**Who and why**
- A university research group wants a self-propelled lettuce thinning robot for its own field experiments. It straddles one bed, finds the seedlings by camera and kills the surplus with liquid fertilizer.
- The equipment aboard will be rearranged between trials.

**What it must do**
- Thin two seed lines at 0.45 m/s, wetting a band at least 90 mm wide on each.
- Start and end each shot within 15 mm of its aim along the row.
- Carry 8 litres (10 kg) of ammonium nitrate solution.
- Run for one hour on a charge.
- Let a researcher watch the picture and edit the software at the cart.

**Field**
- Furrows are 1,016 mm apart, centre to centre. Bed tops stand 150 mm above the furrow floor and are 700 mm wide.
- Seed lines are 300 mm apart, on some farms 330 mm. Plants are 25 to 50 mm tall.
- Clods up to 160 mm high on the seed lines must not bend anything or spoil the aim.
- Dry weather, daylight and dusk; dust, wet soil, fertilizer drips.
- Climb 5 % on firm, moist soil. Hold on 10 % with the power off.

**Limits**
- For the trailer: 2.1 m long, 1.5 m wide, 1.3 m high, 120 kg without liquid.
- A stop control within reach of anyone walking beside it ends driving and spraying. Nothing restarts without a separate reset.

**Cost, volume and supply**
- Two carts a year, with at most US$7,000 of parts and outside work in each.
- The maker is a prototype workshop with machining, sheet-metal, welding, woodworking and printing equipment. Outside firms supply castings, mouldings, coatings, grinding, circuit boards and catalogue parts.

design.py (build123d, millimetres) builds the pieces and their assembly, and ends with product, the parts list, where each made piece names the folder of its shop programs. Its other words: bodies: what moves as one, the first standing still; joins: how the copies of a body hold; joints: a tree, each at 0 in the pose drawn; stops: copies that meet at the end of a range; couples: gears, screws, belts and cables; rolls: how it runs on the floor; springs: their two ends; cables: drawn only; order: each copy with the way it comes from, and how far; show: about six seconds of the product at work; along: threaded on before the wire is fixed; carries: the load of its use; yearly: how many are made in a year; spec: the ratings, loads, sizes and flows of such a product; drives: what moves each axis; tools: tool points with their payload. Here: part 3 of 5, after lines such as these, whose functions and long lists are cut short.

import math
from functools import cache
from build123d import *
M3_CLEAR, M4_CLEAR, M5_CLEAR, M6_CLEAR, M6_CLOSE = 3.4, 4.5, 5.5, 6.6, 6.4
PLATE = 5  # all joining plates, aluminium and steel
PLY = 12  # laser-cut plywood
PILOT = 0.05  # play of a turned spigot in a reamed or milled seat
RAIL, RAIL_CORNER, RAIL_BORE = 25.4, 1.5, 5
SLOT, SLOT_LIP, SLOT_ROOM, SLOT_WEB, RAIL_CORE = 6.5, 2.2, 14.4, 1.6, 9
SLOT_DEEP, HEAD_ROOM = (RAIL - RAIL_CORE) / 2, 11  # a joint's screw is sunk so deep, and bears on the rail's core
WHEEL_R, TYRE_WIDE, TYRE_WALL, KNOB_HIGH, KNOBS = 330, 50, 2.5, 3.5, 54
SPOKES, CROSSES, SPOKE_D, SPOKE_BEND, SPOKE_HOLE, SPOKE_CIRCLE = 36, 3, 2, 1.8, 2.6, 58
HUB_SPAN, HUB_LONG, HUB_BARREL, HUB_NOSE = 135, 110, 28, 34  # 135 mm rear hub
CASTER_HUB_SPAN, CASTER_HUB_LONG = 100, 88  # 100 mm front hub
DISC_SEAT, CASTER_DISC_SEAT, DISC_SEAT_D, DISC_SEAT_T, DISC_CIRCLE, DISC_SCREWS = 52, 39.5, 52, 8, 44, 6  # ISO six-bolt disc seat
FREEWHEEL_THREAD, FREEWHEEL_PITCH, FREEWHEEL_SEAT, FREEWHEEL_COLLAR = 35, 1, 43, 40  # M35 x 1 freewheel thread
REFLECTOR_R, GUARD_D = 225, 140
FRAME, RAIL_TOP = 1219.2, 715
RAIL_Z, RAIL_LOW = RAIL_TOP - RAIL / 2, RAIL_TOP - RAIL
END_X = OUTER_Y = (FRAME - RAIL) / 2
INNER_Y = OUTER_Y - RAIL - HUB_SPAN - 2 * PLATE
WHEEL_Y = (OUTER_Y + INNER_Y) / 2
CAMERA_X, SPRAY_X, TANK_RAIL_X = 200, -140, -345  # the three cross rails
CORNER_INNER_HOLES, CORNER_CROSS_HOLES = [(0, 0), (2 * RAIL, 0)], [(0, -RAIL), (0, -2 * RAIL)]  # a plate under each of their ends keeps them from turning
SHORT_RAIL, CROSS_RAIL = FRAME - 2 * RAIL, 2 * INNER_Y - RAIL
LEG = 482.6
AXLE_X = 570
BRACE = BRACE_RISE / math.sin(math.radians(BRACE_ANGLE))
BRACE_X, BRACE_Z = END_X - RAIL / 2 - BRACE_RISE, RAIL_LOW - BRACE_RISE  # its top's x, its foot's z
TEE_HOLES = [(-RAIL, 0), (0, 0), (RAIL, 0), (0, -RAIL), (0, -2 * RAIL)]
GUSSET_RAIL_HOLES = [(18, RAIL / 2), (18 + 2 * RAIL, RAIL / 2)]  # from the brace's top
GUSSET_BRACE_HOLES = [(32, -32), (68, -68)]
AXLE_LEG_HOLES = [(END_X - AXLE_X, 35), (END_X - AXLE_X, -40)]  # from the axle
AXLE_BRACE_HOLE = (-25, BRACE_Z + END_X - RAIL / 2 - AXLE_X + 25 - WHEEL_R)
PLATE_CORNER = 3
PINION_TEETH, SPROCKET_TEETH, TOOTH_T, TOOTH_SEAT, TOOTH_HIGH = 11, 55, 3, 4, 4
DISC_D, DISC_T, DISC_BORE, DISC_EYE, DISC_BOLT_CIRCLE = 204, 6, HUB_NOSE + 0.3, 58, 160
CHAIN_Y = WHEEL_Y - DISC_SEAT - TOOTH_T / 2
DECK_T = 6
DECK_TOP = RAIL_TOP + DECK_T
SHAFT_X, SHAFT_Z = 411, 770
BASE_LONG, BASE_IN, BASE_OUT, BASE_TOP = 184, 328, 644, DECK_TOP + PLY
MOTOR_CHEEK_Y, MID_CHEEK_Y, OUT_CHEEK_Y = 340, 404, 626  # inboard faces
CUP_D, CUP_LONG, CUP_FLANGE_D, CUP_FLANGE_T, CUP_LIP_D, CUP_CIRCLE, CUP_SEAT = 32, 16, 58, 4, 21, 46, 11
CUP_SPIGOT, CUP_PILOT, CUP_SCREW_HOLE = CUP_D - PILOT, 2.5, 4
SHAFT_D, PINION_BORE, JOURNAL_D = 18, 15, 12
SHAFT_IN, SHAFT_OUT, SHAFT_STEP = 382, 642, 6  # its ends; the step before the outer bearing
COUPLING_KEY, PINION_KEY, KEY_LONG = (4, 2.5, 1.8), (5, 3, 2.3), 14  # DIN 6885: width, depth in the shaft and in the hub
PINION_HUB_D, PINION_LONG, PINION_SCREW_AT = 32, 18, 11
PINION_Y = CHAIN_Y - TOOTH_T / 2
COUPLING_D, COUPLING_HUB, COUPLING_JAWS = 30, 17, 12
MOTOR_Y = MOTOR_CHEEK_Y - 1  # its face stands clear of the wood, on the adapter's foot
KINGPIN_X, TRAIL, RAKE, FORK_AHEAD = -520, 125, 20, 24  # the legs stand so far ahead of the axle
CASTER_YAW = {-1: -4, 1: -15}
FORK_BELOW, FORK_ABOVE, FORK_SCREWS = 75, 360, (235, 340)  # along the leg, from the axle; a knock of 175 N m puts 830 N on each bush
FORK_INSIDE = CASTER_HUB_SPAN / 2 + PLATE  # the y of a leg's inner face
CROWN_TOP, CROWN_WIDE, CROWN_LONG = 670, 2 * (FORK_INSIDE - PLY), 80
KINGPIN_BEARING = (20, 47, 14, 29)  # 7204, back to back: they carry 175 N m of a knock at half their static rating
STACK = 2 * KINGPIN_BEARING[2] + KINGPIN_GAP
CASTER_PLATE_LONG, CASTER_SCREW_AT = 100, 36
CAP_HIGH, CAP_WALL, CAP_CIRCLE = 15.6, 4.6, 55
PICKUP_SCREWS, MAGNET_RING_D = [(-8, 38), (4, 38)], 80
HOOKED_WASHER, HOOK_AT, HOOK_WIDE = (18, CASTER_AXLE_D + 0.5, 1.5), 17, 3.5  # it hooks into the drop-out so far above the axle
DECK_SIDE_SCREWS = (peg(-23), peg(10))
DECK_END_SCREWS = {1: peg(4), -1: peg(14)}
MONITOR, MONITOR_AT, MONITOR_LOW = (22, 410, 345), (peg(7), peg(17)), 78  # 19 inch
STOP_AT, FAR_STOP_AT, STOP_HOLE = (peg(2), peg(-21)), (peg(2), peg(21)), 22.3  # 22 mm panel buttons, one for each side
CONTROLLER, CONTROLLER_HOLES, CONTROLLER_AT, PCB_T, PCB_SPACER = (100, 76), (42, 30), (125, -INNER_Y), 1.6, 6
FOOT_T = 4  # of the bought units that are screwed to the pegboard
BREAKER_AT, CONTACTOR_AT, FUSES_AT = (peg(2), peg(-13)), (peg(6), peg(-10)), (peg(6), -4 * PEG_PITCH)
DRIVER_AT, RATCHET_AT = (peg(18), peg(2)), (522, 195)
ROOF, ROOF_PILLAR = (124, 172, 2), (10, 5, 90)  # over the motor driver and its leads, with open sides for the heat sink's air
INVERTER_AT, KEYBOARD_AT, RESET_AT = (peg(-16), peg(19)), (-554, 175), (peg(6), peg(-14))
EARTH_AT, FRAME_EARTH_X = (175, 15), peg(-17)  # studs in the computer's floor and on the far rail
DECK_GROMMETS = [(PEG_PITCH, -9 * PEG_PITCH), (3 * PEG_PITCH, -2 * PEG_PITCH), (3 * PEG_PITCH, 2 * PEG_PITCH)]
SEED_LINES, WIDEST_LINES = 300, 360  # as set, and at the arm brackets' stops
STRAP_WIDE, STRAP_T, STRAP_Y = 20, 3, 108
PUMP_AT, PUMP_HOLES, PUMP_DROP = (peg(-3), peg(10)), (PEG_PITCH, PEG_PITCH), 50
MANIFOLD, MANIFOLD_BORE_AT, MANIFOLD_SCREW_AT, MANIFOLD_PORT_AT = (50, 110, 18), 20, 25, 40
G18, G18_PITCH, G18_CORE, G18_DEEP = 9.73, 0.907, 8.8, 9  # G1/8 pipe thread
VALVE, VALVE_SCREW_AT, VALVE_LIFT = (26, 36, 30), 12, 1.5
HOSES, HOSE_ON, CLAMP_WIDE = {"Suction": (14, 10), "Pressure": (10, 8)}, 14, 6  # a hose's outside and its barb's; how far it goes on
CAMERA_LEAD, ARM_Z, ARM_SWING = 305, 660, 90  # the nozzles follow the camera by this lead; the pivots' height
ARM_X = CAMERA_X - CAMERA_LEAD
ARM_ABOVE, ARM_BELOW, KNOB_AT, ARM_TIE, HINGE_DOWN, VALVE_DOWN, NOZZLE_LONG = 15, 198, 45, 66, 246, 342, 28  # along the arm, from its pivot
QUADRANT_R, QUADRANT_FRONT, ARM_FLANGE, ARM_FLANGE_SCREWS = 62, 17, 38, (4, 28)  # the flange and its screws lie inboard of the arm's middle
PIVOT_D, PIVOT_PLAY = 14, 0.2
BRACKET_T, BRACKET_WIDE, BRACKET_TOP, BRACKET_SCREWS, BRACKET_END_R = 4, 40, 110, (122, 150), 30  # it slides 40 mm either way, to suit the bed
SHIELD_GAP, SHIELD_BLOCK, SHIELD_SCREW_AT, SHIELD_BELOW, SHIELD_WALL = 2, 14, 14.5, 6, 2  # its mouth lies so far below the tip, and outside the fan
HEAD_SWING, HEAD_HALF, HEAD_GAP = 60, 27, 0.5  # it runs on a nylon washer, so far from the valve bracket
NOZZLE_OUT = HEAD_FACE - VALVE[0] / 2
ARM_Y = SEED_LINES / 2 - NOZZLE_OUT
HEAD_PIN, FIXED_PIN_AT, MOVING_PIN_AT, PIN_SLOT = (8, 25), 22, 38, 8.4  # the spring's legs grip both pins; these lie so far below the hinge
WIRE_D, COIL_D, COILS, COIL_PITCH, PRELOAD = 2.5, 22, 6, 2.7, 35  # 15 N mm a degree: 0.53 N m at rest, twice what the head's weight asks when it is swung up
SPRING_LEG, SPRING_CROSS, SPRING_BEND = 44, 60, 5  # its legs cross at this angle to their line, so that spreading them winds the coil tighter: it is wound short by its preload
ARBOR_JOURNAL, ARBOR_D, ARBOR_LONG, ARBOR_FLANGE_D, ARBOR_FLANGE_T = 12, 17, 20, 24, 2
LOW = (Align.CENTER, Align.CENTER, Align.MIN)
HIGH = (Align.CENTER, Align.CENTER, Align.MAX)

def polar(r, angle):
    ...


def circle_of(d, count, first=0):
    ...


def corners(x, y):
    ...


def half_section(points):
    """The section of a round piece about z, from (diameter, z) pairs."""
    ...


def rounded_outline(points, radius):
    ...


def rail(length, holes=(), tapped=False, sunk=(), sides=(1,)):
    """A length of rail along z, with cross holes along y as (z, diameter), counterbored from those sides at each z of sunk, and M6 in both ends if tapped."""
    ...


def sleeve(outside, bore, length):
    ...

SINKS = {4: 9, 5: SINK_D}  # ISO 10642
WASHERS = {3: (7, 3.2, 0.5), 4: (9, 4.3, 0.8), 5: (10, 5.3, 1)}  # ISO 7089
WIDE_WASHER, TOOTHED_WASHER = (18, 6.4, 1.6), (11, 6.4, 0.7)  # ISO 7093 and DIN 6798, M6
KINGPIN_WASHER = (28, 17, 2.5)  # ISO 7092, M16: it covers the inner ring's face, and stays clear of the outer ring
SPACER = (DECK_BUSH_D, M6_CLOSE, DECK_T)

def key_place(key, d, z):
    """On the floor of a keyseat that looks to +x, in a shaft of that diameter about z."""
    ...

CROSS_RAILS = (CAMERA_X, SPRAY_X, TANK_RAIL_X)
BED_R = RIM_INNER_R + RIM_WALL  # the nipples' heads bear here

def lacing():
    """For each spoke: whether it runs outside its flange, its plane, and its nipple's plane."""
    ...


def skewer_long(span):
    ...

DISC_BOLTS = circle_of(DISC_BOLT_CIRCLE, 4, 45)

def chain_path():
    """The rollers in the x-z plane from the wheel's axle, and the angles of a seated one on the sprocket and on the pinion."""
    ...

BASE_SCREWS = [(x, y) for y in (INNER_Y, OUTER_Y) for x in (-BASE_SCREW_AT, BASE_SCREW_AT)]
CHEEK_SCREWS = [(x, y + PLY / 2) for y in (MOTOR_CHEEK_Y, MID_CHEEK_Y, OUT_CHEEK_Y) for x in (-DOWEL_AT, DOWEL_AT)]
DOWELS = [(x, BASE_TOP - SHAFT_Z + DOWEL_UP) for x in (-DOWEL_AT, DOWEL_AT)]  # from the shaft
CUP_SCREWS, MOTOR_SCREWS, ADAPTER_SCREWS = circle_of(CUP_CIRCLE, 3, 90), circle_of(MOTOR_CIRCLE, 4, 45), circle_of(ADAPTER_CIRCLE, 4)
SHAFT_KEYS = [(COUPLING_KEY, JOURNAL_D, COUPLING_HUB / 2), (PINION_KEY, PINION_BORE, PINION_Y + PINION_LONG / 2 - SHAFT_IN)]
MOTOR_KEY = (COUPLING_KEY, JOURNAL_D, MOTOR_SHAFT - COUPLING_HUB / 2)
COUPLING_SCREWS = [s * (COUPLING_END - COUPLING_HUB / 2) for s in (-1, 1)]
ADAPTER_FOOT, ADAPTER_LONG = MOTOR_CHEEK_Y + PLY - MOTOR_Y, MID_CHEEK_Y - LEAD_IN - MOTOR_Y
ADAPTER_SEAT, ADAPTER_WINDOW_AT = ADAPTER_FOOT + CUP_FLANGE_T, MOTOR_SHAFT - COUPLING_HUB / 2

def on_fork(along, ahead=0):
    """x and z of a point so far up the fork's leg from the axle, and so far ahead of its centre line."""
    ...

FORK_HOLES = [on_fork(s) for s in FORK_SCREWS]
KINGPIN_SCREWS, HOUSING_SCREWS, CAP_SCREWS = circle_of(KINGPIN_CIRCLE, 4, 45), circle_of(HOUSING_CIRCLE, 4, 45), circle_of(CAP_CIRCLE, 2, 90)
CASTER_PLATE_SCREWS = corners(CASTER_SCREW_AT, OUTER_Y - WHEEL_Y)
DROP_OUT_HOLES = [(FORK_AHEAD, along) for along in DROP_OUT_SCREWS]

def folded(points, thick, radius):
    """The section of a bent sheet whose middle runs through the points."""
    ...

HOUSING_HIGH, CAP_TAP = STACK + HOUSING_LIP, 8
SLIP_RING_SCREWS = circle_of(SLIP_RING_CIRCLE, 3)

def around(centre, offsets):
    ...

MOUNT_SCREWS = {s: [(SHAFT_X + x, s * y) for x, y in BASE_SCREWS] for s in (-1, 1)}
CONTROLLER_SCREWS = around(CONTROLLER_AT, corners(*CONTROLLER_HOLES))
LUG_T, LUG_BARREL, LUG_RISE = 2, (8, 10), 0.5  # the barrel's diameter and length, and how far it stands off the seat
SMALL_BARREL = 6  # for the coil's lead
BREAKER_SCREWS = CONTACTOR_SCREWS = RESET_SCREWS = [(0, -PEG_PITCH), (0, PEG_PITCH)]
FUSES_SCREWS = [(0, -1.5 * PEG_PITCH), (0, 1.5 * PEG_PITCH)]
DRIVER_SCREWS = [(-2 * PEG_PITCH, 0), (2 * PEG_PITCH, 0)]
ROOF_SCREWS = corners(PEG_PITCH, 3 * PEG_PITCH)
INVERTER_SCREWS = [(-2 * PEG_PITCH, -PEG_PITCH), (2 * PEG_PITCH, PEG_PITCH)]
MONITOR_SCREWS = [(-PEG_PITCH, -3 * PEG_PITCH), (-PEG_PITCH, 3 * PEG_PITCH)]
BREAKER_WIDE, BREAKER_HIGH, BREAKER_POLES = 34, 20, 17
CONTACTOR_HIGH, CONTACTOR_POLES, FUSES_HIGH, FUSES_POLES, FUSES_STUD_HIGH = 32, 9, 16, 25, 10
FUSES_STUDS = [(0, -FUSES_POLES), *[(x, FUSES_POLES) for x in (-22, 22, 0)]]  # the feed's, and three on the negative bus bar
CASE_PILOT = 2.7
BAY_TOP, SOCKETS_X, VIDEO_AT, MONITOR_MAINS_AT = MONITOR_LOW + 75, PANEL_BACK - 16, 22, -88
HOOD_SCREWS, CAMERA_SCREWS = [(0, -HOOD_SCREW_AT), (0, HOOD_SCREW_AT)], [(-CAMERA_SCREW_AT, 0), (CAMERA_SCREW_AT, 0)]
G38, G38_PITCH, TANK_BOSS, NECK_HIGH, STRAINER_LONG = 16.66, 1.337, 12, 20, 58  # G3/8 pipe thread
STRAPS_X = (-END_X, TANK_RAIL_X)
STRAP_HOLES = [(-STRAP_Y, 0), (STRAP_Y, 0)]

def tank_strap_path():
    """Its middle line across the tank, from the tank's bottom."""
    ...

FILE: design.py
def make_tank_strap():
    with BuildPart() as strap:
        extrude(Plane.XZ * folded(tank_strap_path(), STRAP_T, STRAP_T), STRAP_WIDE / 2, both=True)
        with Locations(*STRAP_HOLES):
            Hole(M6_CLEAR / 2)
    return strap.part


COCK_LONG, COCK_AT, COCK_HALF, COCK_PLUG, COCK_BORE, COCK_PEG, COCK_PEG_AT = 44, 18, 15, 14, 8, 3, 9.5
COCK_FACE = Plane((COCK_HALF, 0, COCK_AT), x_dir=(0, 0, 1), z_dir=(1, 0, 0))  # under its handle


def make_cock_body():
    """z = 0 bears on the tank, and the handle is at +x."""
    with BuildPart() as body:
        revolve(half_section([(0, -9), (G38, -9), (G38, 0), (24, 0), (24, COCK_LONG), (G38, COCK_LONG), (G38, COCK_LONG - 10), (0, COCK_LONG - 10)]), Axis.Z)
        with Locations(COCK_FACE.location):
            Cylinder(12.5, 2 * COCK_HALF, align=HIGH)
            Hole(COCK_PLUG / 2 + 0.05)
            with Locations((COCK_PEG_AT, 0)):
                Cylinder(COCK_PEG / 2, 3, align=LOW)
        Hole(COCK_BORE / 2)
    return body.part


def make_cock_handle():
    """About its own axis, from the body's face; open as drawn. Ball, stem and handle are drawn as one"""
    under = -2 * COCK_HALF - 0.05
    with BuildPart() as handle:
        revolve(half_section([(0, under - 2), (18, under - 2), (18, under), (COCK_PLUG, under), (COCK_PLUG, 0.05), (25, 0.05), (25, 4), (0, 4)]), Axis.Z)
        with BuildSketch():
            SlotArc(CenterArc((0, 0), COCK_PEG_AT, -90, 90, mode=Mode.PRIVATE), COCK_PEG + 0.1)
        extrude(amount=3.3, mode=Mode.SUBTRACT)
        with BuildSketch(Plane.XY.offset(4)):
            SlotOverall(40, 8)
        extrude(amount=10)
        with Locations((0, 0, -COCK_HALF)):
            Cylinder(COCK_BORE / 2, COCK_PLUG, rotation=(0, 90, 0), mode=Mode.SUBTRACT)
    return handle.part


LEVEL_LONG = 14


def make_level_switch():
    """Its float is inside the stem; z = 0 bears on the tank."""
    with BuildPart() as switch:
        revolve(half_section([(0, -65), (13, -65), (13, -9), (G38, -9), (G38, 0), (9, 0), (9, LEVEL_LONG), (0, LEVEL_LONG)]), Axis.Z)
        with BuildSketch():
            RegularPolygon(11, 6, major_radius=False)
        extrude(amount=8)
    return switch.part


PUMP_PORT_Y, PUMP_PORT_X, PUMP_BARB = -78, 48, 20


def make_pump():
    """Hangs from z = 0; motor to +y, head and pressure switch to -y, inlet to -x."""
    with BuildPart() as pump:
        with BuildSketch():
            RectangleRounded(70, 70, 5)
            with Locations(*corners(*PUMP_HOLES)):
                Circle(2.5, mode=Mode.SUBTRACT)
        extrude(amount=-10)
        Box(24, 60, 20, align=HIGH)
        with Locations(Location((0, 0, -PUMP_DROP), (90, 0, 0))):
            with Locations((0, 0, -55)):
                Cylinder(35, 110, align=LOW)
            with Locations((0, 0, 55)):
                Cylinder(42, 45, align=LOW)
            with Locations((0, 0, 100)):
                Box(40, 40, 22, align=LOW)
        with Locations(Location((0, PUMP_PORT_Y, -PUMP_DROP), (0, 90, 0))):
            Cylinder(12, 2 * PUMP_PORT_X)
            with Locations((0, 0, PUMP_PORT_X)):
                Cylinder(4, PUMP_BARB, align=LOW)
            with Locations((0, 0, -PUMP_PORT_X)):
                Cylinder(5, PUMP_BARB, align=HIGH)
    return pump.part


def make_strainer():
    with BuildPart() as strainer:
        revolve(half_section([(7, -9), (G38, -9), (G38, 0), (34, 0), (34, 32), (22, 38), (10, 38), (10, STRAINER_LONG), (7, STRAINER_LONG), (7, 32), (28, 28),
            (28, 4), (7, 4)]), Axis.Z)
    return strainer.part


MANIFOLD_FRONT = MANIFOLD[0] - 12.5  # x from the rail's middle
MANIFOLD_PORTS = [((MANIFOLD_BORE_AT, s * MANIFOLD[1] / 2, 0), (0, s, 0)) for s in (-1, 1)]  # to the valves; in front: regulator, accumulator, inlet
MANIFOLD_PORTS += [((MANIFOLD_FRONT, s * MANIFOLD_PORT_AT, 0), (1, 0, 0)) for s in (-1, 0, 1)]
MANIFOLD_SCREWS = [(0, -MANIFOLD_SCREW_AT), (0, MANIFOLD_SCREW_AT)]


def make_manifold():
    with BuildPart() as manifold:
        with Locations((MANIFOLD_FRONT - MANIFOLD[0] / 2, 0, 0)):
            Box(*MANIFOLD)
        with Locations(*MANIFOLD_SCREWS):
            Hole(M6_CLEAR / 2)
        with Locations((MANIFOLD_BORE_AT, 0, 0)):
            Cylinder(G18_CORE / 2, MANIFOLD[1], rotation=(90, 0, 0), mode=Mode.SUBTRACT)
        for point, out in MANIFOLD_PORTS:
            with Locations(Plane(point, z_dir=out).location):
                Hole(G18 / 2, G18_DEEP)
                Hole(G18_CORE / 2, MANIFOLD_FRONT - MANIFOLD_BORE_AT)
    return manifold.part


BARB_LONG = 24


def make_barb():
    with BuildPart() as barb:
        revolve(half_section([(0, -7), (G18, -7), (G18, 0), (7, 0), (7, 12), (8, 12), (8, 14), (6.5, 18), (8, 18), (8, 20), (6, BARB_LONG), (0, BARB_LONG)]), Axis.Z)
        with BuildSketch():
            RegularPolygon(6.5, 6, major_radius=False)
        extrude(amount=6)
        Hole(2.25)
    return barb.part


ELBOW_AT, ELBOW_LONG = 9.5, 30


def make_elbow():
    """Its barb looks along x."""
    with BuildPart() as elbow:
        Cylinder(G18 / 2, 7, align=HIGH)
        Box(13, 13, ELBOW_AT + 6.5, align=LOW)
        with Locations(Location((0, 0, ELBOW_AT), (0, 90, 0))):
            Cylinder(4, ELBOW_LONG, align=LOW)
            Cylinder(2.25, ELBOW_LONG, align=LOW, mode=Mode.SUBTRACT)
        with Locations((0, 0, ELBOW_AT + 2.25)):
            Cylinder(2.25, ELBOW_LONG, align=HIGH, mode=Mode.SUBTRACT)
    return elbow.part


REGULATOR_AT, REGULATOR_HALF, BYPASS_LONG = 22, 12, 34


def make_regulator():
    """z = 0 bears on the manifold; the bypass leaves along x, the gauge's port looks to -y. Its spring and poppet aren't drawn"""
    with BuildPart() as regulator:
        revolve(half_section([(0, -7), (G18, -7), (G18, 0), (14, 0), (14, 8), (18, 8), (18, 50), (25, 50), (25, 66), (22, 68), (0, 68)]), Axis.Z)
        with Locations((0, 0, REGULATOR_AT)):
            Box(2 * REGULATOR_HALF, 2 * REGULATOR_HALF, 28)
            Cylinder(4, BYPASS_LONG, rotation=(0, 90, 0), align=LOW)
            Cylinder(2.25, BYPASS_LONG, rotation=(0, 90, 0), align=LOW, mode=Mode.SUBTRACT)
            Cylinder(2.25, REGULATOR_AT + 7, align=HIGH, mode=Mode.SUBTRACT)
        with Locations(Location((0, -REGULATOR_HALF, REGULATOR_AT), (90, 0, 0))):
            Hole(G18 / 2, 8)
            Hole(1, REGULATOR_HALF)
    return regulator.part


def make_gauge():
    with BuildPart() as gauge:
        revolve(half_section([(0, -7), (G18, -7), (G18, 0), (12, 0), (12, 8), (40, 8), (40, 30), (37, 30), (37, 28), (0, 28)]), Axis.Z)
        with Locations((0, 0, 28)):
            with PolarLocations(15.5, 13, 0, 270, endpoint=True):
                Box(4, 0.6, 0.6, mode=Mode.SUBTRACT)
            Box(1.2, 14, 0.5, align=(Align.CENTER, Align.MIN, Align.MIN))
    return gauge.part


def make_hose_end(hose, barb):
    """The end that is pushed over a barb, with its ear clamp; z = 0 is the barb's tip."""
    with BuildPart() as end:
        Cylinder(barb / 2 + 1.5, HOSE_ON, align=HIGH)
        with Locations((0, 0, -HOSE_ON / 2)):
            Cylinder(max(hose, barb + 3) / 2 + 0.6, CLAMP_WIDE)
            with Locations((barb / 2 + 3, 0, 0)):
                Box(3, 5, CLAMP_WIDE)
        Hole(barb / 2)
    return end.part


def make_accumulator():
    with BuildPart() as vessel:
        revolve(half_section([(4.5, -7), (G18, -7), (G18, 0), (15, 0), (15, 10), (38, 16), (50, 28), (50, 78), (38, 90), (0, 94), (0, 91), (36, 87), (45, 77),
            (45, 29), (36, 19), (4.5, 13)]), Axis.Z)
    return vessel.part


VALVE_SEAT, VALVE_INLET, COIL_HIGH = 14, 19, 34
VALVE_SCREWS = [(y, VALVE[2] / 2) for y in (-VALVE_SCREW_AT, VALVE_SCREW_AT)]


def make_valve_body():
    """Inlet at +x, outlet down through z = 0, coil on top."""
    with BuildPart() as valve:
        Box(*VALVE, align=LOW)
        Cylinder(13, VALVE[2] + COIL_HIGH, align=LOW)
        revolve(half_section([(0, 0), (G18, 0), (G18, G18_DEEP), (2.5, G18_DEEP), (2.5, VALVE_SEAT), (9, VALVE_SEAT), (9, 26), (6.2, 26),
            (6.2, VALVE_SEAT + 30 + VALVE_LIFT), (0, VALVE_SEAT + 30 + VALVE_LIFT)]), Axis.Z, mode=Mode.SUBTRACT)
        with Locations(Location((VALVE[0] / 2, 0, VALVE_INLET), (0, 90, 0))):
            Hole(G18 / 2, 7.5)
            Hole(2, VALVE[0] / 2)
        with Locations(*[Location((-VALVE[0] / 2, y, z), (0, -90, 0)) for y, z in VALVE_SCREWS]):
            Hole(2, 8)
    return valve.part


def make_valve_plunger():
    with BuildPart() as plunger:
        Cylinder(3, 30, align=LOW)
    return plunger.part


def make_nozzle():
    """Even flat fan, whose cap nut clamps its slit across the row; z = 0 bears on the valve. Body, tip and nut are drawn as one"""
    with BuildPart() as nozzle:
        revolve(half_section([(0, 7), (G18, 7), (G18, 0), (11, 0), (11, -10), (17, -10), (17, -22), (9, -22), (9, -NOZZLE_LONG), (0, -NOZZLE_LONG)]), Axis.Z)
        with BuildSketch():
            RegularPolygon(6.5, 6, major_radius=False)
        extrude(amount=-8)
        revolve(half_section([(0, 7), (4, 7), (4, -23), (0.5, -25), (0.5, -NOZZLE_LONG), (0, -NOZZLE_LONG)]), Axis.Z, mode=Mode.SUBTRACT)
        with Locations((0, 0, -NOZZLE_LONG)):
            Box(1.2, 12, 4, mode=Mode.SUBTRACT)
    return nozzle.part


SHIELD_SCREWS = [(y, -SHIELD_GAP - SHIELD_BLOCK / 2) for y in (-SHIELD_SCREW_AT, SHIELD_SCREW_AT)]


def make_spray_shield():
    """Guards the tip, and keeps the wind off the root of the fan; from the valve's underside."""
    neck, mouth = -SHIELD_GAP - SHIELD_BLOCK, -NOZZLE_LONG - SHIELD_BELOW
    with BuildPart() as shield:
        with BuildSketch(Plane.XY.offset(neck)):
            RectangleRounded(VALVE[0], BRACKET_WIDE, PLATE_CORNER)
            Circle(9.5, mode=Mode.SUBTRACT)
        extrude(amount=SHIELD_BLOCK)
        with BuildSketch(Plane.XY.offset(neck)):
            RectangleRounded(VALVE[0], BRACKET_WIDE, PLATE_CORNER)
            RectangleRounded(VALVE[0] - 2 * SHIELD_WALL, BRACKET_WIDE - 2 * SHIELD_WALL, PLATE_CORNER - SHIELD_WALL, mode=Mode.SUBTRACT)
        extrude(amount=mouth - neck)
        with Locations(*[Location((-VALVE[0] / 2, y, z), (0, -90, 0)) for y, z in SHIELD_SCREWS]):
            Hole(CASE_PILOT / 2, 12)
    return shield.part


# ======== Drop arms; x and z from the pivot, as they hang when let down
ARM_TOP, HEAD_LONG = RAIL_LOW - ARM_Z, VALVE_DOWN - HINGE_DOWN
FIXED_PIN, MOVING_PIN, SLIDE_HOLES = (0, -FIXED_PIN_AT), (0, -MOVING_PIN_AT), [(0, HINGE_DOWN - along) for along in BRACKET_SCREWS]  # from the head's hinge
VALVE_HOLES, SHIELD_HOLES = around((0, -HEAD_LONG), VALVE_SCREWS), around((0, -HEAD_LONG), SHIELD_SCREWS)


def make_drop_arm():
    return rail(ARM_ABOVE + ARM_BELOW)


def make_valve_bracket():
    """From the head's hinge, with y up the arm. It lies on the arm's outboard face, edge on to the travel, and slides along it to set the tip's height."""
    half, top = BRACKET_WIDE / 2, HINGE_DOWN - BRACKET_TOP
    low = -math.sqrt(BRACKET_END_R**2 - half**2)
    with BuildPart() as bracket:
        with BuildSketch() as outline:
            with BuildLine():
                Polyline((half, low), (half, top), (-half, top), (-half, low))
                ThreePointArc((-half, low), (0, -BRACKET_END_R), (half, low))
            make_face()
            fillet(outline.vertices(), PLATE_CORNER)
        extrude(amount=BRACKET_T)
        with Locations(*SLIDE_HOLES, (0, 0)):
            Hole(M6_CLEAR / 2)
        with Locations(FIXED_PIN):
            Hole(M4_CLEAR / 2)
    return bracket.part


def make_head_plate():
    """From its hinge; the valve lies on z = 0. The ends of its slot, on the fixed pin, are the head's stops."""
    side = BRACKET_WIDE / 2
    half = [(side, -HEAD_LONG - SHIELD_GAP - SHIELD_BLOCK), (side, -MOVING_PIN_AT), (HEAD_HALF, -FIXED_PIN_AT), (HEAD_HALF, 0), (ARBOR_JOURNAL, side - BRACKET_T)]
    with BuildPart() as plate:
        with BuildSketch():
            add(rounded_outline([*half, *[(-x, y) for x, y in reversed(half)]], PLATE_CORNER))
            SlotArc(CenterArc((0, 0), FIXED_PIN_AT, 270 - HEAD_SWING, 2 * HEAD_SWING, mode=Mode.PRIVATE), PIN_SLOT, mode=Mode.SUBTRACT)
        extrude(amount=BRACKET_T)
        Hole(ARBOR_JOURNAL / 2)
        with Locations(*VALVE_HOLES):
            Hole(M4_CLEAR / 2)
        with Locations(*SHIELD_HOLES):
            Hole(CUP_SCREW_HOLE / 2)
        with Locations(Location(MOVING_PIN, (180, 0, 0))):
            CounterSinkHole(M4_CLEAR / 2, SINKS[4] / 2, BRACKET_T, counter_sink_angle=90)
    return plate.part


ARBOR_STEP = HEAD_GAP + BRACKET_T + PIVOT_PLAY
ARBOR_END, ARBOR_TAP = ARBOR_STEP + ARBOR_LONG + ARBOR_FLANGE_T, 11
ARBOR_NOSE = [(ARBOR_JOURNAL - PILOT - 0.6, 0), (ARBOR_JOURNAL - PILOT, 0.3), (ARBOR_JOURNAL - PILOT, ARBOR_STEP), (ARBOR_D, ARBOR_STEP),
    (ARBOR_D, ARBOR_STEP + ARBOR_LONG), (ARBOR_FLANGE_D, ARBOR_STEP + ARBOR_LONG)]


def make_arbor():
    """z = 0 bears on the valve bracket. The head swings on its journal, and the spring lies behind its flange."""
    with BuildPart() as arbor:
        revolve(half_section([(6, 0), *ARBOR_NOSE, (ARBOR_FLANGE_D, ARBOR_END), (5, ARBOR_END), (5, ARBOR_TAP), (6, ARBOR_TAP)]), Axis.Z)
    return arbor.part


def make_head_pin():
    return sleeve(HEAD_PIN[0], 4, HEAD_PIN[1])


SPRING_WRAP, SPRING_HALF = 360 * COILS - 2 * (90 - SPRING_CROSS), (HEAD_PIN[0] + WIRE_D) / 2
SPRING_HIGH = COIL_PITCH * SPRING_WRAP / 360


def spring_leg(side):
    """From the coil outward: where the leg leaves it, where its bend begins and ends, and its tip."""
    way, z = Vector(polar(1, side * SPRING_CROSS)), Vector(0, 0, SPRING_HIGH * (side > 0))
    root = Vector(polar(COIL_D / 2, side * (SPRING_CROSS - 90)))
    knee = root + way * (side * (SPRING_HALF - SPRING_BEND * (1 - way.X)) - root.Y) / way.Y
    return [p + z for p in (root, knee, Vector(knee.X + SPRING_BEND * abs(way.Y), side * SPRING_HALF), Vector(SPRING_LEG, side * SPRING_HALF))]


def make_head_spring():
    """About z, with its legs along x. Its close-wound coil is drawn as a ring"""
    with BuildPart() as spring:
        with Locations((0, 0, -WIRE_D / 2)):
            Cylinder((COIL_D + WIRE_D) / 2, SPRING_HIGH + WIRE_D, align=LOW)
        for side in (-1, 1):
            root, knee, bent, tip = spring_leg(side)
            with BuildLine() as path:
                Line(root, knee)
                TangentArc(knee, bent, tangent=knee - root)
                Line(bent, tip)
            with BuildSketch(Plane(root, z_dir=knee - root)):
                Circle(WIRE_D / 2 - 0.01)
            sweep(path=path.line)
        Hole((COIL_D - WIRE_D) / 2)
    return spring.part


def quadrant(top):
    """An arm bracket's side, up to that height. The ends of the knob's slot are the arm's stops."""
    with BuildSketch() as side:
        with BuildLine():
            Polyline((0, -QUADRANT_R), (QUADRANT_FRONT, -QUADRANT_R), (QUADRANT_FRONT, top), (-QUADRANT_R, top), (-QUADRANT_R, 0))
            RadiusArc((-QUADRANT_R, 0), (0, -QUADRANT_R), -QUADRANT_R)
        make_face()
        fillet([v for v in side.vertices() if v.X == QUADRANT_FRONT or v.Y == top], PLATE_CORNER)
        Circle((PIVOT_D + PIVOT_PLAY) / 2, mode=Mode.SUBTRACT)
        SlotArc(CenterArc((0, 0), KNOB_AT, 270 - ARM_SWING, ARM_SWING, mode=Mode.PRIVATE), M6_CLOSE, mode=Mode.SUBTRACT)
    return side.sketch


ARM_BRACKET_PATH = [((RAIL + BRACKET_T) / 2, -QUADRANT_R), ((RAIL + BRACKET_T) / 2, ARM_TOP - BRACKET_T / 2), (-ARM_FLANGE, ARM_TOP - BRACKET_T / 2)]
ARM_BRACKET_SCREWS = [(SPRAY_X - ARM_X, -y) for y in ARM_FLANGE_SCREWS]


def make_far_arm_bracket():
    """It slides along its cross rail to the seed line."""
    with BuildPart() as bracket:
        extrude(Plane.YZ * folded(ARM_BRACKET_PATH, BRACKET_T, BRACKET_T), QUADRANT_R, both=True)
        extrude(Plane.XZ * quadrant(ARM_TOP + 2 * PLATE_CORNER), ARM_FLANGE, both=True, mode=Mode.INTERSECT)
        fillet(bracket.edges().filter_by(Axis.Z).group_by(Axis.Y)[0], PLATE_CORNER)
        with Locations(*ARM_BRACKET_SCREWS):
            Cylinder(M6_CLEAR / 2, ARM_TOP, align=LOW, mode=Mode.SUBTRACT)
    return bracket.part


def make_near_arm_bracket():
    return mirror(make_far_arm_bracket(), Plane.XZ)


def make_pivot_bush():
    return sleeve(PIVOT_D, M6_CLEAR, BRACKET_T + PIVOT_PLAY)


KNOB_STUD = 12


def make_star_knob():
    """z = 0 bears on its washer."""
    with BuildPart() as knob:
        with BuildSketch(Plane.XY.offset(10)):
            Circle(16)
            with PolarLocations(19, 7):
                Circle(5.5, mode=Mode.SUBTRACT)
        extrude(amount=10)
        Cylinder(7, 10, align=LOW)
        Cylinder(3, KNOB_STUD, align=HIGH)
    return knob.part


# ======== Where each copy goes, in the order of assembly
X, Y, Z = Vector(1, 0, 0), Vector(0, 1, 0), Vector(0, 0, 1)
SIDES = {-1: "near", 1: "far"}
PLACES, BODIES, JOINS, ORDER = {}, {"frame": []}, [], []


def at(point, z=Z, x=None):
    """A place with its z along z, and its x along x."""
    z = Vector(z)
    return Plane(Vector(point), x_dir=x or (X if abs(z.normalized().X) < 0.9 else Y), z_dir=z).location


def upright(x, y, z):
    """A flat piece standing in the x-z plane, from y toward -y."""
    return at((x, y, z), -Y, X)


def axis_of(place):
    return Plane(place).z_dir


def new(piece, place, body="frame"):
    PLACES.setdefault(piece, []).append(place)
    name = f"{piece}-{len(PLACES[piece])}"
    BODIES.setdefault(body, []).append(name)
    return name


def put(steps, copies, way=None, travel=0, **words):
    steps.append({"put": copies, **({"from": list(way), "travel": travel} if way else {}), **words})
    return copies


def fit(steps, piece, places, way=None, travel=0, body="frame", **words):
    """New copies of a piece, put in one step. Without a way, they come in along their own z if they have a travel."""
    places = places if isinstance(places, list) else [places]
    return put(steps, [new(piece, p, body) for p in places], way or (axis_of(places[0]) if travel else None), travel, **words)


def group(steps, name, inner, way=None, travel=0):
    steps.append({"group": name, "steps": inner})
    put(steps, ["@" + name], way, travel)


def screws(steps, size, points, out, body="frame"):
    """Screws whose heads bear at the points. Those that get no lock nut are set with thread locker."""
    piece = f"Screw M{size[0]}x{size[1]}" if isinstance(size, tuple) else size
    return fit(steps, piece, [at(p, out) for p in points], travel=(size[1] if isinstance(size, tuple) else 13) + 2, body=body)


def washers(steps, d, points, out, body="frame"):
    """Washers that lie at the points; gives the points on their outer faces."""
    fit(steps, f"Washer M{d}", [at(p, out) for p in points], travel=10, body=body)
    return [Vector(p) + out * WASHERS[d][2] for p in points]


def lock_nuts(steps, d, points, out, body="frame"):
    fit(steps, f"Lock nut M{d}", [at(p, out) for p in points], travel=10, body=body)

def joint_screws(points, out):
    """Sunk in a rail whose middle runs through the points, into the tapped end of the next."""
    screws(ORDER, (6, 35), [Vector(p) + out * RAIL_CORE / 2 for p in points], out)


def on(place, points, z=0):
    return [(place * Pos(x, y, z)).position for x, y in points]


def rail_with_nuts(steps, piece, place, length, nuts, way=None, travel=0, body="frame"):
    """A rail with its slot nuts, given as (point on its face, outward), slid in from the end."""
    inner = []
    name, = fit(inner, piece, place, body=body)
    if nuts:
        fit(inner, "Slot nut", [at(Vector(p) - out * SLOT_LIP, out, axis_of(place)) for p, out in nuts], axis_of(place), length + RAIL, body)
        group(steps, f"{name} with nuts", inner, way, travel)
    else:
        put(steps, [name], way, travel)


def bearing(steps, name, place, way, travel, inner_body, outer_body):
    return put(steps, [new(f"{name} inner ring", place, inner_body), new(f"{name} outer ring", place, outer_body)], way, travel)


# ---- Frame
def brace_points(y, holes):
    return [Vector(BRACE_X + x, y, RAIL_LOW + z) for x, z in holes]


def axle_points(y, holes):
    return [Vector(AXLE_X + x, y, WHEEL_R + z) for x, z in holes]


def fork_side(s, y):
    """The way from a long rail or leg at s * y toward its wheel, and the y of that face."""
    out = Y * s * (1 if y < WHEEL_Y else -1)
    return out, s * y + out.Y * RAIL / 2


def long_rail_nuts(s, y):
    out, face = fork_side(s, y)
    top = [x for x, v in MOUNT_SCREWS[s] if v == s * y] + (list(DECK_SIDE_SCREWS) if y == OUTER_Y else [])
    return ([(p, out) for p in brace_points(face, GUSSET_RAIL_HOLES)] + [((x, s * y, RAIL_TOP), Z) for x in top]
            + [((KINGPIN_X + x, s * y, RAIL_LOW), -Z) for x in (-CASTER_SCREW_AT, CASTER_SCREW_AT)]
            + [(p, -Z) for x in CROSS_RAILS for p in corner_points(x, s, CORNER_INNER_HOLES) if y == INNER_Y])


def under(x, ys):
    return [Vector(x, y, RAIL_LOW) for y in ys]


def corner_points(x, s, holes):
    return [Vector(x + u, s * (INNER_Y + v), RAIL_LOW) for u, v in holes]


def cross_rail(x, points, way=None, travel=0):
    points = points + [p for s in SIDES for p in corner_points(x, s, CORNER_CROSS_HOLES)]
    rail_with_nuts(ORDER, "Cross rail", at((x, -CROSS_RAIL / 2, RAIL_Z), Y, Z), CROSS_RAIL, [(p, -Z) for p in points], way, travel)


HOOD_POINTS, MANIFOLD_POINTS = under(CAMERA_X, [y for _, y in HOOD_SCREWS]), under(SPRAY_X, [y for _, y in MANIFOLD_SCREWS])
BRACKET_POINTS = under(SPRAY_X, [s * (ARM_Y + y) for s in SIDES for _, y in ARM_BRACKET_SCREWS])
BRACKET_STOPS = under(SPRAY_X, [s * (WIDEST_LINES / 2 - NOZZLE_OUT + RAIL / 2 + BRACKET_T + SPACER[0] / 2) for s in SIDES])
STRAP_POINTS = {x: under(x, (-STRAP_Y, STRAP_Y)) for x in STRAPS_X}
FRAME_EARTH = Vector(FRAME_EARTH_X, FRAME / 2, RAIL_Z)

cross_rail(CAMERA_X, HOOD_POINTS)
for s in SIDES:
    rail_with_nuts(ORDER, "Inner rail", at((-SHORT_RAIL / 2, s * INNER_Y, RAIL_Z), X, -Z * s), SHORT_RAIL, long_rail_nuts(s, INNER_Y), Y * s, 30)
    joint_screws([(CAMERA_X, s * INNER_Y, RAIL_Z)], Y * s)
for x, points in ((SPRAY_X, MANIFOLD_POINTS + BRACKET_POINTS + BRACKET_STOPS), (TANK_RAIL_X, STRAP_POINTS[TANK_RAIL_X])):
    cross_rail(x, points, Z, 40)
    for s in SIDES:
        joint_screws([(x, s * INNER_Y, RAIL_Z)], Y * s)
fit(ORDER, "Corner plate", [at((x, s * INNER_Y, RAIL_LOW - PLATE * (s > 0)), Z * s) for x in CROSS_RAILS for s in SIDES], -Z, 10)
screws(ORDER, (6, 12), [p - Z * PLATE for x in CROSS_RAILS for s in SIDES for p in corner_points(x, s, CORNER_INNER_HOLES + CORNER_CROSS_HOLES)], -Z)
for end in (-1, 1):
    nuts = [((end * END_X, s * DECK_END_SCREWS[end], RAIL_TOP), Z) for s in SIDES]
    nuts += [(p, -Z) for p in STRAP_POINTS[-END_X]] if end < 0 else [((FRAME / 2, s * INNER_Y + y, RAIL_Z), X) for s in SIDES for y in (-RAIL, RAIL)]
    rail_with_nuts(ORDER, "End rail", at((end * END_X, -SHORT_RAIL / 2, RAIL_Z), Y, Z * end), SHORT_RAIL, nuts, X * end, 30)
    if end < 0:
        joint_screws([(-END_X, s * INNER_Y, RAIL_Z) for s in SIDES], -X)


def stand_leg(s, y):
    """A leg under its tee plate, with its brace, gusset and axle plate. The tee's middle screw also joins the two rails there."""
    out, face = fork_side(s, y)
    tee_out = Y * s if y == OUTER_Y else X
    tee = at(Vector(END_X, s * y, RAIL_Z) + tee_out * RAIL / 2, tee_out, Z.cross(tee_out))
    fit(ORDER, "Tee plate", tee, travel=10)
    screws(ORDER, (6, 45), on(tee, TEE_HOLES[1:2], PLATE), tee_out)
    nuts = [(p, tee_out) for p in on(tee, TEE_HOLES[3:])] + [(p, out) for p in axle_points(face, AXLE_LEG_HOLES)]
    rail_with_nuts(ORDER, "Leg", at((END_X, s * y, RAIL_LOW - LEG)), LEG, nuts, -Z, 90)
    screws(ORDER, (6, 12), [p for p in on(tee, TEE_HOLES[:1] + TEE_HOLES[2:], PLATE) if y == INNER_Y or p.X < FRAME / 2], tee_out)
    on_brace = brace_points(face, GUSSET_BRACE_HOLES) + axle_points(face, [AXLE_BRACE_HOLE])
    rail_with_nuts(ORDER, "Brace", at((BRACE_X, s * y, RAIL_LOW), X - Z, X + Z), BRACE, [(p, out) for p in on_brace], -X - Z, 40)
    front = face + max(out.Y, 0) * PLATE
    fit(ORDER, "Gusset", upright(BRACE_X, front, RAIL_LOW), out, 10)
    screws(ORDER, (6, 12), brace_points(face + out.Y * PLATE, GUSSET_RAIL_HOLES + GUSSET_BRACE_HOLES), out)
    fit(ORDER, "Axle plate", upright(AXLE_X, front, WHEEL_R), out, 10)
    screws(ORDER, (6, 12), axle_points(face + out.Y * PLATE, [*AXLE_LEG_HOLES, AXLE_BRACE_HOLE]), out)


for s in SIDES:
    stand_leg(s, INNER_Y)
for s in SIDES:
    nuts = long_rail_nuts(s, OUTER_Y) + [((END_X - RAIL, s * FRAME / 2, RAIL_Z), Y * s)] + [(FRAME_EARTH, Y)] * (s > 0)
    rail_with_nuts(ORDER, "Side rail", at((-FRAME / 2, s * OUTER_Y, RAIL_Z), X, -Z * s), FRAME, nuts, Y * s, 30)
    joint_screws([(-END_X, s * OUTER_Y, RAIL_Z)], Y * s)
    stand_leg(s, OUTER_Y)


# ---- Wheels
def turned_in(point, s, angle=0):
    """A place on an axis across the cart, with z toward its middle and x at that angle from forward to up."""
    return at(point, -Y * s, X * math.cos(math.radians(angle)) + Z * math.sin(math.radians(angle)))


def build_wheel(hub, body, carrier, shell, axle_piece):
    """A stock bicycle wheel, which comes laced and trued."""
    steps, inward = [], axis_of(hub)
    put(steps, [new(shell, hub, body), new(axle_piece, hub, carrier)])
    fit(steps, "Rim", hub, inward, 80, body)
    for outer, piece in ((False, "Inner spoke"), (True, "Outer spoke")):
        fit(steps, piece, [hub * plane.location for side, plane, _ in lacing() if side == outer], body=body, in_place="threaded")
    for _, _, nipple in lacing():
        fit(steps, "Nipple", hub * nipple.location, travel=24, body=body)
    fit(steps, "Rim tape", hub, body=body, in_place="opened")
    fit(steps, "Inner tube", hub, body=body, in_place="opened")
    fit(steps, "Tyre", hub, body=body, in_place="opened")  # tape, tube and tyre are levered over the rim, and the tube is pumped up
    return steps


def hang_wheel(steps, hub, name, inner, skewer, span, carrier, way, hooked=()):
    """The wheel goes up into its two slots, and the skewer through its axle, over hooked washers if their places are given."""
    group(steps, name, inner, way, 2 * WHEEL_R)
    for place in hooked:
        fit(steps, "Hooked washer", place, travel=10, body=carrier)
    face = span / 2 + PLATE + (HOOKED_WASHER[2] if hooked else 0)
    fit(steps, skewer, hub * Rot(X=180) * Pos(Z=face), travel=skewer_long(span) + 2, body=carrier)
    fit(steps, "Axle nut", hub * Pos(Z=face), body=carrier, path=[list(axis_of(hub) * 50), list(Z * -200)])


_, SPROCKET_PHASE, PINION_PHASE = chain_path()
for s, side in SIDES.items():
    body = f"{side} drive wheel"
    hub = turned_in((AXLE_X, s * WHEEL_Y, WHEEL_R), s, SPROCKET_PHASE)
    steps = build_wheel(hub, body, "frame", "Hub", "Drive axle")
    fit(steps, "Sprocket", hub * Pos(Z=DISC_SEAT), travel=10, body=body)
    screws(steps, (5, 10), on(hub, circle_of(DISC_CIRCLE, DISC_SCREWS), DISC_SEAT + TOOTH_T), -Y * s, body)
    fit(steps, "Wheel disc", hub * Pos(Z=DISC_SEAT + TOOTH_T), travel=10, body=body)
    screws(steps, (4, 16), washers(steps, 4, on(hub, DISC_BOLTS, DISC_SEAT + TOOTH_T + DISC_T), -Y * s, body), -Y * s, body)
    fit(steps, "Lock nut M4", [at(p, Y * s) for p in on(hub, DISC_BOLTS, DISC_SEAT)], travel=7, body=body)
    fit(steps, "Spoke guard", hub * Rot(X=180) * Pos(Z=FREEWHEEL_SEAT), travel=25, body=body)
    fit(steps, "Freewheel", hub * Rot(X=180) * Pos(Z=FREEWHEEL_SEAT), travel=20, body=body)
    if s > 0:
        target = Vector(AXLE_X + 165, s * WHEEL_Y - 20, WHEEL_R - 150)
        k, seat = min(((k, hub * n.location * Pos(Z=REFLECTOR_R - BED_R)) for k, (_, _, n) in enumerate(lacing()) if k % 2 == 0 and lacing()[k][0]),
            key=lambda c: (c[1].position - target).length)
        across = axis_of(seat).cross(Y)
        reflector, = fit(steps, "Reflector", at(seat.position, across.cross(axis_of(seat)) * -1, across), travel=12, body=body)
        JOINS.append([reflector, f"Outer spoke-{SPOKES // 2 + sum(o for o, _, _ in lacing()[:k + 1])}", "clamp"])
    hang_wheel(ORDER, hub, body, steps, "Drive skewer", HUB_SPAN, "frame", -Z)


# ---- Casters
def caster(s):
    return Pos(KINGPIN_X, s * WHEEL_Y, 0)


def swivel(s):
    return caster(s) * Rot(Z=CASTER_YAW[s])


def leg_place(s, y, along):
    x, z = on_fork(along)
    return swivel(s) * Pos(x, y, z) * Rot(Y=RAKE)


def drop_out_place(s, y):
    """At the axle, from y toward -y."""
    return leg_place(s, 0, 0) * upright(-FORK_AHEAD, y, 0)


PICKUP = drop_out_place(-1, CASTER_HUB_SPAN / 2)
for s, side in SIDES.items():
    fork, wheel, here, turned = f"{side} caster fork", f"{side} caster wheel", caster(s), swivel(s)
    across, up = Plane(turned).y_dir, axis_of(leg_place(s, 0, 0))
    steps = []
    fit(steps, "Caster housing", here * Pos(Z=RAIL_LOW))
    bearing(steps, "Kingpin bearing", here * Pos(Z=RAIL_LOW + STACK - KINGPIN_BEARING[2]), -Z, STACK + 5, fork, "frame")
    fit(steps, "Outer sleeve", here * Pos(Z=RAIL_LOW + KINGPIN_BEARING[2]), -Z, STACK)
    fit(steps, "Inner sleeve", here * Pos(Z=RAIL_LOW + KINGPIN_BEARING[2]), -Z, STACK, fork)
    bearing(steps, "Kingpin bearing", here * Pos(Z=RAIL_LOW), -Z, STACK, fork, "frame")
    fit(steps, "Caster plate", here * Pos(Z=RAIL_LOW - PLATE), -Z, 10)
    screws(steps, (6, 12), on(here, HOUSING_SCREWS, RAIL_LOW - PLATE), -Z)
    group(ORDER, f"{side} caster head", steps, -Z, 50)
    screws(ORDER, (6, 12), on(here, CASTER_PLATE_SCREWS, RAIL_LOW - PLATE), -Z)
    steps = []
    crown, = fit(steps, "Crown", turned * Pos(Z=CROWN_TOP - PLATE), body=fork)
    for t in SIDES:
        JOINS.append([*fit(steps, "Crown side", turned * upright(0, t * (CROWN_WIDE - PLATE) / 2 + PLATE / 2, 0), across * t, 10, fork), crown, "weld"])
    fit(steps, "Kingpin", turned * Pos(Z=CROWN_TOP), Z, 10, fork)
    screws(steps, (6, 12), on(turned, KINGPIN_SCREWS, CROWN_TOP - PLATE), -Z, fork)
    for t in SIDES:
        def fork_holes(y):
            return [(turned * Pos(x, t * y, z)).position for x, z in FORK_HOLES]

        fit(steps, "Fork cheek", turned * upright(0, t * (CROWN_WIDE + PLY) / 2 + PLY / 2, 0), across * t, 20, fork)
        fit(steps, "Fork bush", [at(p, across * t) for p in fork_holes(CROWN_WIDE / 2)], travel=20, body=fork)
        leg, plate = [], drop_out_place(s, t * (FORK_INSIDE - PLATE / 2) + PLATE / 2)
        nuts = [(p, -across * t) for p in on(drop_out_place(s, t * FORK_INSIDE), DROP_OUT_HOLES)]
        rail_with_nuts(leg, "Fork leg", leg_place(s, t * (FORK_INSIDE + RAIL / 2), -FORK_BELOW), FORK_BELOW + FORK_ABOVE, nuts, body=fork)
        fit(leg, "Drop-out", plate, -across * t, 10, fork)
        screws(leg, (6, 12), on(drop_out_place(s, t * CASTER_HUB_SPAN / 2), DROP_OUT_HOLES), -across * t, fork)
        if (s, t) == (-1, 1):
            fit(leg, "Encoder pickup", PICKUP, travel=15, body=fork)
            screws(leg, (3, 10), on(PICKUP, PICKUP_SCREWS, -PLATE), across, fork)
        group(steps, f"{side} caster's {SIDES[t]} leg", leg, across * t, 30)
        screws(steps, (6, 45), fork_holes(FORK_INSIDE + RAIL - SLOT_DEEP), across * t, fork)
        fit(steps, "Wide washer M6", [at(p, -across * t) for p in fork_holes(CROWN_WIDE / 2 - PLATE)], travel=14, body=fork)
        fit(steps, "Lock nut M6", [at(p, -across * t) for p in fork_holes(CROWN_WIDE / 2 - PLATE - WIDE_WASHER[2])], travel=12, body=fork)
    hub = turned * turned_in((-TRAIL, 0, WHEEL_R), s)
    inner = build_wheel(hub, wheel, fork, "Caster hub", "Caster axle")
    if s < 0:
        fit(inner, "Magnet ring", hub * Pos(Z=CASTER_DISC_SEAT), travel=10, body=wheel)
        screws(inner, (5, 10), on(hub, circle_of(DISC_CIRCLE, DISC_SCREWS), CASTER_DISC_SEAT + TOOTH_T), across, wheel)
    hang_wheel(steps, hub, wheel, inner, "Caster skewer", CASTER_HUB_SPAN, fork, -up,
        [drop_out_place(s, -FORK_INSIDE), drop_out_place(s, FORK_INSIDE) * Rot(Y=180)])
    group(ORDER, fork, steps, -Z, 70)
    fit(ORDER, "Kingpin washer", here * Pos(Z=RAIL_LOW + STACK), Z, 15, fork)
    fit(ORDER, "Kingpin nut", here * Pos(Z=RAIL_LOW + STACK + KINGPIN_WASHER[2]), Z, 15, fork)

# ---- Deck
fit(ORDER, "Deck", Pos(Z=RAIL_TOP), Z, 40)
screws(ORDER, (6, 12), [(x, s * OUTER_Y, DECK_TOP) for s in SIDES for x in DECK_SIDE_SCREWS] + [(end * END_X, s * y, DECK_TOP) for s in SIDES for end,
    y in DECK_END_SCREWS.items()], Z)
fit(ORDER, "Deck grommet", [Pos(x, y, RAIL_TOP) for x, y in DECK_GROMMETS], Z, 15)
fit(ORDER, "Deck bush", [Pos(x, y, RAIL_TOP) for s in SIDES for x, y in MOUNT_SCREWS[s]], Z, 10)
CAP, FAR_CAP = (caster(s) * Pos(Z=RAIL_LOW + HOUSING_HIGH) for s in SIDES)
fit(ORDER, "Slip ring cap", CAP, Z, 15)
fit(ORDER, "Caster cap", FAR_CAP, Z, 15)
put(ORDER, [new("Slip ring", CAP * Pos(Z=CAP_HIGH)), new("Slip ring rotor", CAP * Pos(Z=CAP_HIGH), "near caster fork")], Z, 20)
screws(ORDER, "Tapping screw 2.2x6.5", on(CAP, SLIP_RING_SCREWS, CAP_HIGH + 2), Z)
screws(ORDER, (3, 20), on(CAP, CAP_SCREWS, CAP_HIGH) + on(FAR_CAP, CAP_SCREWS, CAP_HIGH), Z)
EARTH_LUG = at(FRAME_EARTH + Y * TOOTHED_WASHER[2], Y, Z)  # the washer's teeth bite through the rail's anodising
fit(ORDER, "Toothed washer M6", at(FRAME_EARTH, Y), travel=10)
fit(ORDER, "Ring lug M6", EARTH_LUG, travel=10)
screws(ORDER, (6, 10), on(EARTH_LUG, [(0, 0)], LUG_T), Y)

# ---- Drives
KEYS_UP = PINION_PHASE + 2 * 360 / PINION_TEETH  # the coupling's screw stands under the adapter's window
for s, side in SIDES.items():
    shaft_body, outward = f"{side} jack shaft", Y * s
    flat = X * math.cos(math.radians(KEYS_UP)) + Z * math.sin(math.radians(KEYS_UP))

    def on_shaft(y, way=outward, x=flat):
        return at((SHAFT_X, s * y, SHAFT_Z), way, x)

    def cheek_at(y):
        return upright(SHAFT_X, s * (y + PLY / 2) + PLY / 2, SHAFT_Z)

    def fit_cheek(steps, piece, y):
        name, = fit(steps, piece, cheek_at(y))
        fit(steps, "Cross dowel", [Pos(SHAFT_X + x, s * (y + PLY / 2), SHAFT_Z + z) for x, z in DOWELS], outward, PLY + 2)
        return name

    def fit_key(steps, y, key, d, z):
        fit(steps, f"Key {key[0]}x{key[0]}x{KEY_LONG}", on_shaft(y) * key_place(key, d, z).location, travel=8, body=shaft_body)

    def set_screw(steps, size, y, key, d):
        """It bears on the key, and only keeps the hub from sliding."""
        fit(steps, f"Set screw M{size}x8", at(Vector(SHAFT_X, s * y, SHAFT_Z) + flat * (d / 2 - key[1] + key[0] + 8), flat, Y), travel=14, body=shaft_body)

    shaft, coupling_y = [], SHAFT_IN - COUPLING_JAWS / 2
    jack, = fit(shaft, "Jack shaft", on_shaft(SHAFT_IN), body=shaft_body)
    fit_key(shaft, SHAFT_IN, *SHAFT_KEYS[1])
    fit(shaft, "Pinion", on_shaft(PINION_Y), -outward, 100, shaft_body)
    set_screw(shaft, 6, PINION_Y + PINION_SCREW_AT, PINION_KEY, PINION_BORE)
    for y, facing in ((MID_CHEEK_Y, 1), (OUT_CHEEK_Y, -1)):
        steps, way = [], outward * facing
        cup = on_shaft(y + PLY * (facing > 0), way, Z.cross(way))
        cheek = fit_cheek(steps, "Bearing cheek", y)
        fit(steps, "Bearing cup", cup, travel=15)
        screws(steps, "Tapping screw 3.5x13", on(cup, CUP_SCREWS, CUP_FLANGE_T), way)
        ring, _ = bearing(steps, "Shaft bearing", cup * Pos(Z=CUP_FLANGE_T - CUP_SEAT), way, 15, shaft_body, "frame")
        JOINS.append([ring, jack, "press"])
        group(shaft, f"{cheek} with bearing", steps, -way, 60)
    fit_key(shaft, SHAFT_IN, *SHAFT_KEYS[0])
    fit(shaft, "Coupling", on_shaft(coupling_y), -outward, 25, shaft_body)
    set_screw(shaft, 4, coupling_y + COUPLING_SCREWS[1], COUPLING_KEY, JOURNAL_D)
    steps, inner, motor = [], [], on_shaft(MOTOR_Y, outward, X)
    fit_cheek(steps, "Motor cheek", MOTOR_CHEEK_Y)
    fit(steps, "Motor adapter", motor, travel=ADAPTER_FOOT + 2)
    screws(steps, "Tapping screw 3.5x13", on(motor, ADAPTER_SCREWS, ADAPTER_SEAT), outward)
    put(inner, [new("Gearmotor", motor), new("Gearmotor shaft", on_shaft(MOTOR_Y), shaft_body)])
    fit_key(inner, MOTOR_Y, *MOTOR_KEY)
    group(steps, f"{side} motor with key", inner, -outward, 40)
    fit(steps, "Cap screw M5x25", [at(p, outward) for p in on(motor, MOTOR_SCREWS, ADAPTER_SEAT)], travel=27)
    group(shaft, f"{side} motor", steps, -outward, ADAPTER_LONG)
    set_screw(shaft, 4, coupling_y + COUPLING_SCREWS[0], COUPLING_KEY, JOURNAL_D)
    steps = []
    base = at((SHAFT_X, 0, DECK_TOP), Z, X * s)
    board, = fit(steps, "Mount base", base)
    JOINS += [[shoe, board, "glue"] for shoe in fit(steps, "Slot shoe", [base * Pos(p) for p in BASE_SCREWS], Z, 15)]
    group(steps, f"{side} shaft line", shaft, Z, 20)
    fit(steps, "Sunk screw M5x30", [at(p, -Z) for p in on(base, CHEEK_SCREWS)], travel=32)
    group(ORDER, f"{side} drive", steps, Z, 30)
    fit(ORDER, "Clamp washer", [Pos(x, y, BASE_TOP) for x, y in MOUNT_SCREWS[s]], Z, 10)
    screws(ORDER, (6, 30), [(x, y, BASE_TOP + PLATE) for x, y in MOUNT_SCREWS[s]], Z)
    fit(ORDER, "Chain", upright(AXLE_X, s * CHAIN_Y, WHEEL_R), in_place="wound")  # laid on open, and closed by a joining link that isn't drawn


# ---- Electrics on the deck
def on_deck(point, z=0, turn=0):
    return Pos(*point, DECK_TOP + z) * Rot(Z=turn)


def bolt_down(piece, point, holes):
    fit(ORDER, piece, on_deck(point), Z, 20)
    screws(ORDER, (5, 20), on(on_deck(point), holes, FOOT_T), Z)
    under_deck, down_and_out = on(on_deck(point), holes, -DECK_T), [[0, 0, -40], [0, -250, 0]]
    way_in = {"path": down_and_out} if piece == "Inverter" else {"travel": 12}  # the far caster stands under the inverter
    fit(ORDER, "Washer M5", [at(p, -Z) for p in under_deck], **way_in)
    fit(ORDER, "Lock nut M5", [at(p - Z * WASHERS[5][2], -Z) for p in under_deck], **way_in)


def lug_mouth(stud, place, barrel=LUG_BARREL[0]):
    """Where the lead leaves a lug, and the way."""
    mouth = Plane(place * Pos(stud + 2 + LUG_BARREL[1], 0, barrel / 2 + LUG_RISE))
    return mouth.origin, mouth.x_dir


def terminal(stud, seat, turn, fuse=None):
    """A ring lug under its insulated nut; the heavy lead's lug lies lowest."""
    fit(ORDER, f"Ring lug M{stud}", seat * Rot(Z=turn), Z, 11)
    if fuse:
        fit(ORDER, fuse, seat * Pos(Z=LUG_T) * Rot(Z=turn + 90), Z, 15)
    fit(ORDER, f"Nut M{stud}", seat * Pos(Z=LUG_T * (2 if fuse else 1)), Z, 11)
    return lug_mouth(stud, seat * Rot(Z=turn))


bolt_down("Main breaker", BREAKER_AT, BREAKER_SCREWS)
BREAKER_STUDS = {s: on_deck(BREAKER_AT, BREAKER_HIGH) * Pos(s * BREAKER_POLES) for s in SIDES}
BREAKER_IN, BREAKER_OUT = terminal(6, BREAKER_STUDS[-1], 200), terminal(6, BREAKER_STUDS[1], 0, "Coil fuse")
bolt_down("Contactor", CONTACTOR_AT, CONTACTOR_SCREWS)
CONTACTOR_IN, CONTACTOR_OUT = (terminal(6, on_deck(CONTACTOR_AT, CONTACTOR_HIGH) * Pos(Y=s * CONTACTOR_POLES), 90 * s) for s in SIDES)
bolt_down("Fuse block", FUSES_AT, FUSES_SCREWS)
FUSES_FEED, *BUS = (on_deck(FUSES_AT, FUSES_HIGH) * Pos(stud) for stud in FUSES_STUDS)
FUSES_IN, BUS_BATTERY, BUS_DRIVER, COIL_LUG = terminal(6, FUSES_FEED, -90), terminal(6, BUS[0], 180), terminal(6, BUS[1], 30), BUS[2] * Rot(Z=90)
fit(ORDER, "Small ring lug M6", COIL_LUG, Z, 11)
fit(ORDER, "Nut M6", BUS[2] * Pos(Z=LUG_T), Z, 11)
BUS_COIL = lug_mouth(6, COIL_LUG, SMALL_BARREL)
bolt_down("Reset button", RESET_AT, RESET_SCREWS)
bolt_down("Motor driver sink", DRIVER_AT, DRIVER_SCREWS)
fit(ORDER, "Motor driver board", on_deck(DRIVER_AT, FOOT_T), Z, 50)
fit(ORDER, "Roof pillar", [at(p, Z) for p in on(on_deck(DRIVER_AT), ROOF_SCREWS)], Z, 20)
screws(ORDER, (5, 16), washers(ORDER, 5, on(on_deck(DRIVER_AT), ROOF_SCREWS, -DECK_T), -Z), -Z)
fit(ORDER, "Driver roof", on_deck(DRIVER_AT, ROOF_PILLAR[2]), Z, 20)
screws(ORDER, (5, 10), on(on_deck(DRIVER_AT), ROOF_SCREWS, ROOF_PILLAR[2] + ROOF[2]), Z)
bolt_down("Inverter", INVERTER_AT, INVERTER_SCREWS)
fit(ORDER, "Stop button", [on_deck(p) for p in (STOP_AT, FAR_STOP_AT)], Z, 25)
fit(ORDER, "Stop contact block", [on_deck(p, -DECK_T) for p in (STOP_AT, FAR_STOP_AT)], -Z, 20)
fit(ORDER, "Board spacer", [on_deck(p) for p in CONTROLLER_SCREWS], Z, 10)
fit(ORDER, "Controller board", on_deck(CONTROLLER_AT, PCB_SPACER), Z, 10)
screws(ORDER, (3, 20), [(x, y, DECK_TOP + PCB_SPACER + PCB_T) for x, y in CONTROLLER_SCREWS], Z)
lock_nuts(ORDER, 3, washers(ORDER, 3, [(x, y, RAIL_TOP) for x, y in CONTROLLER_SCREWS], -Z), -Z)
bolt_down("Monitor stand", MONITOR_AT, MONITOR_SCREWS)
for piece in ("Monitor back", "Monitor screen", "Monitor bezel"):
    fit(ORDER, piece, on_deck(MONITOR_AT), -X, 30)
VIDEO = on_deck(MONITOR_AT) * Pos(SOCKETS_X, VIDEO_AT, BAY_TOP)
JOINS.append([*fit(ORDER, "Video plug", VIDEO, path=[[0, 0, -10], [35, 0, 0], [0, -150, 0], [0, 0, 350]]), "Monitor back-1", "press"])

# ---- Camera head
HOOD, steps = Pos(CAMERA_X, 0, RAIL_LOW), []
hood, = fit(steps, "Hood", HOOD)
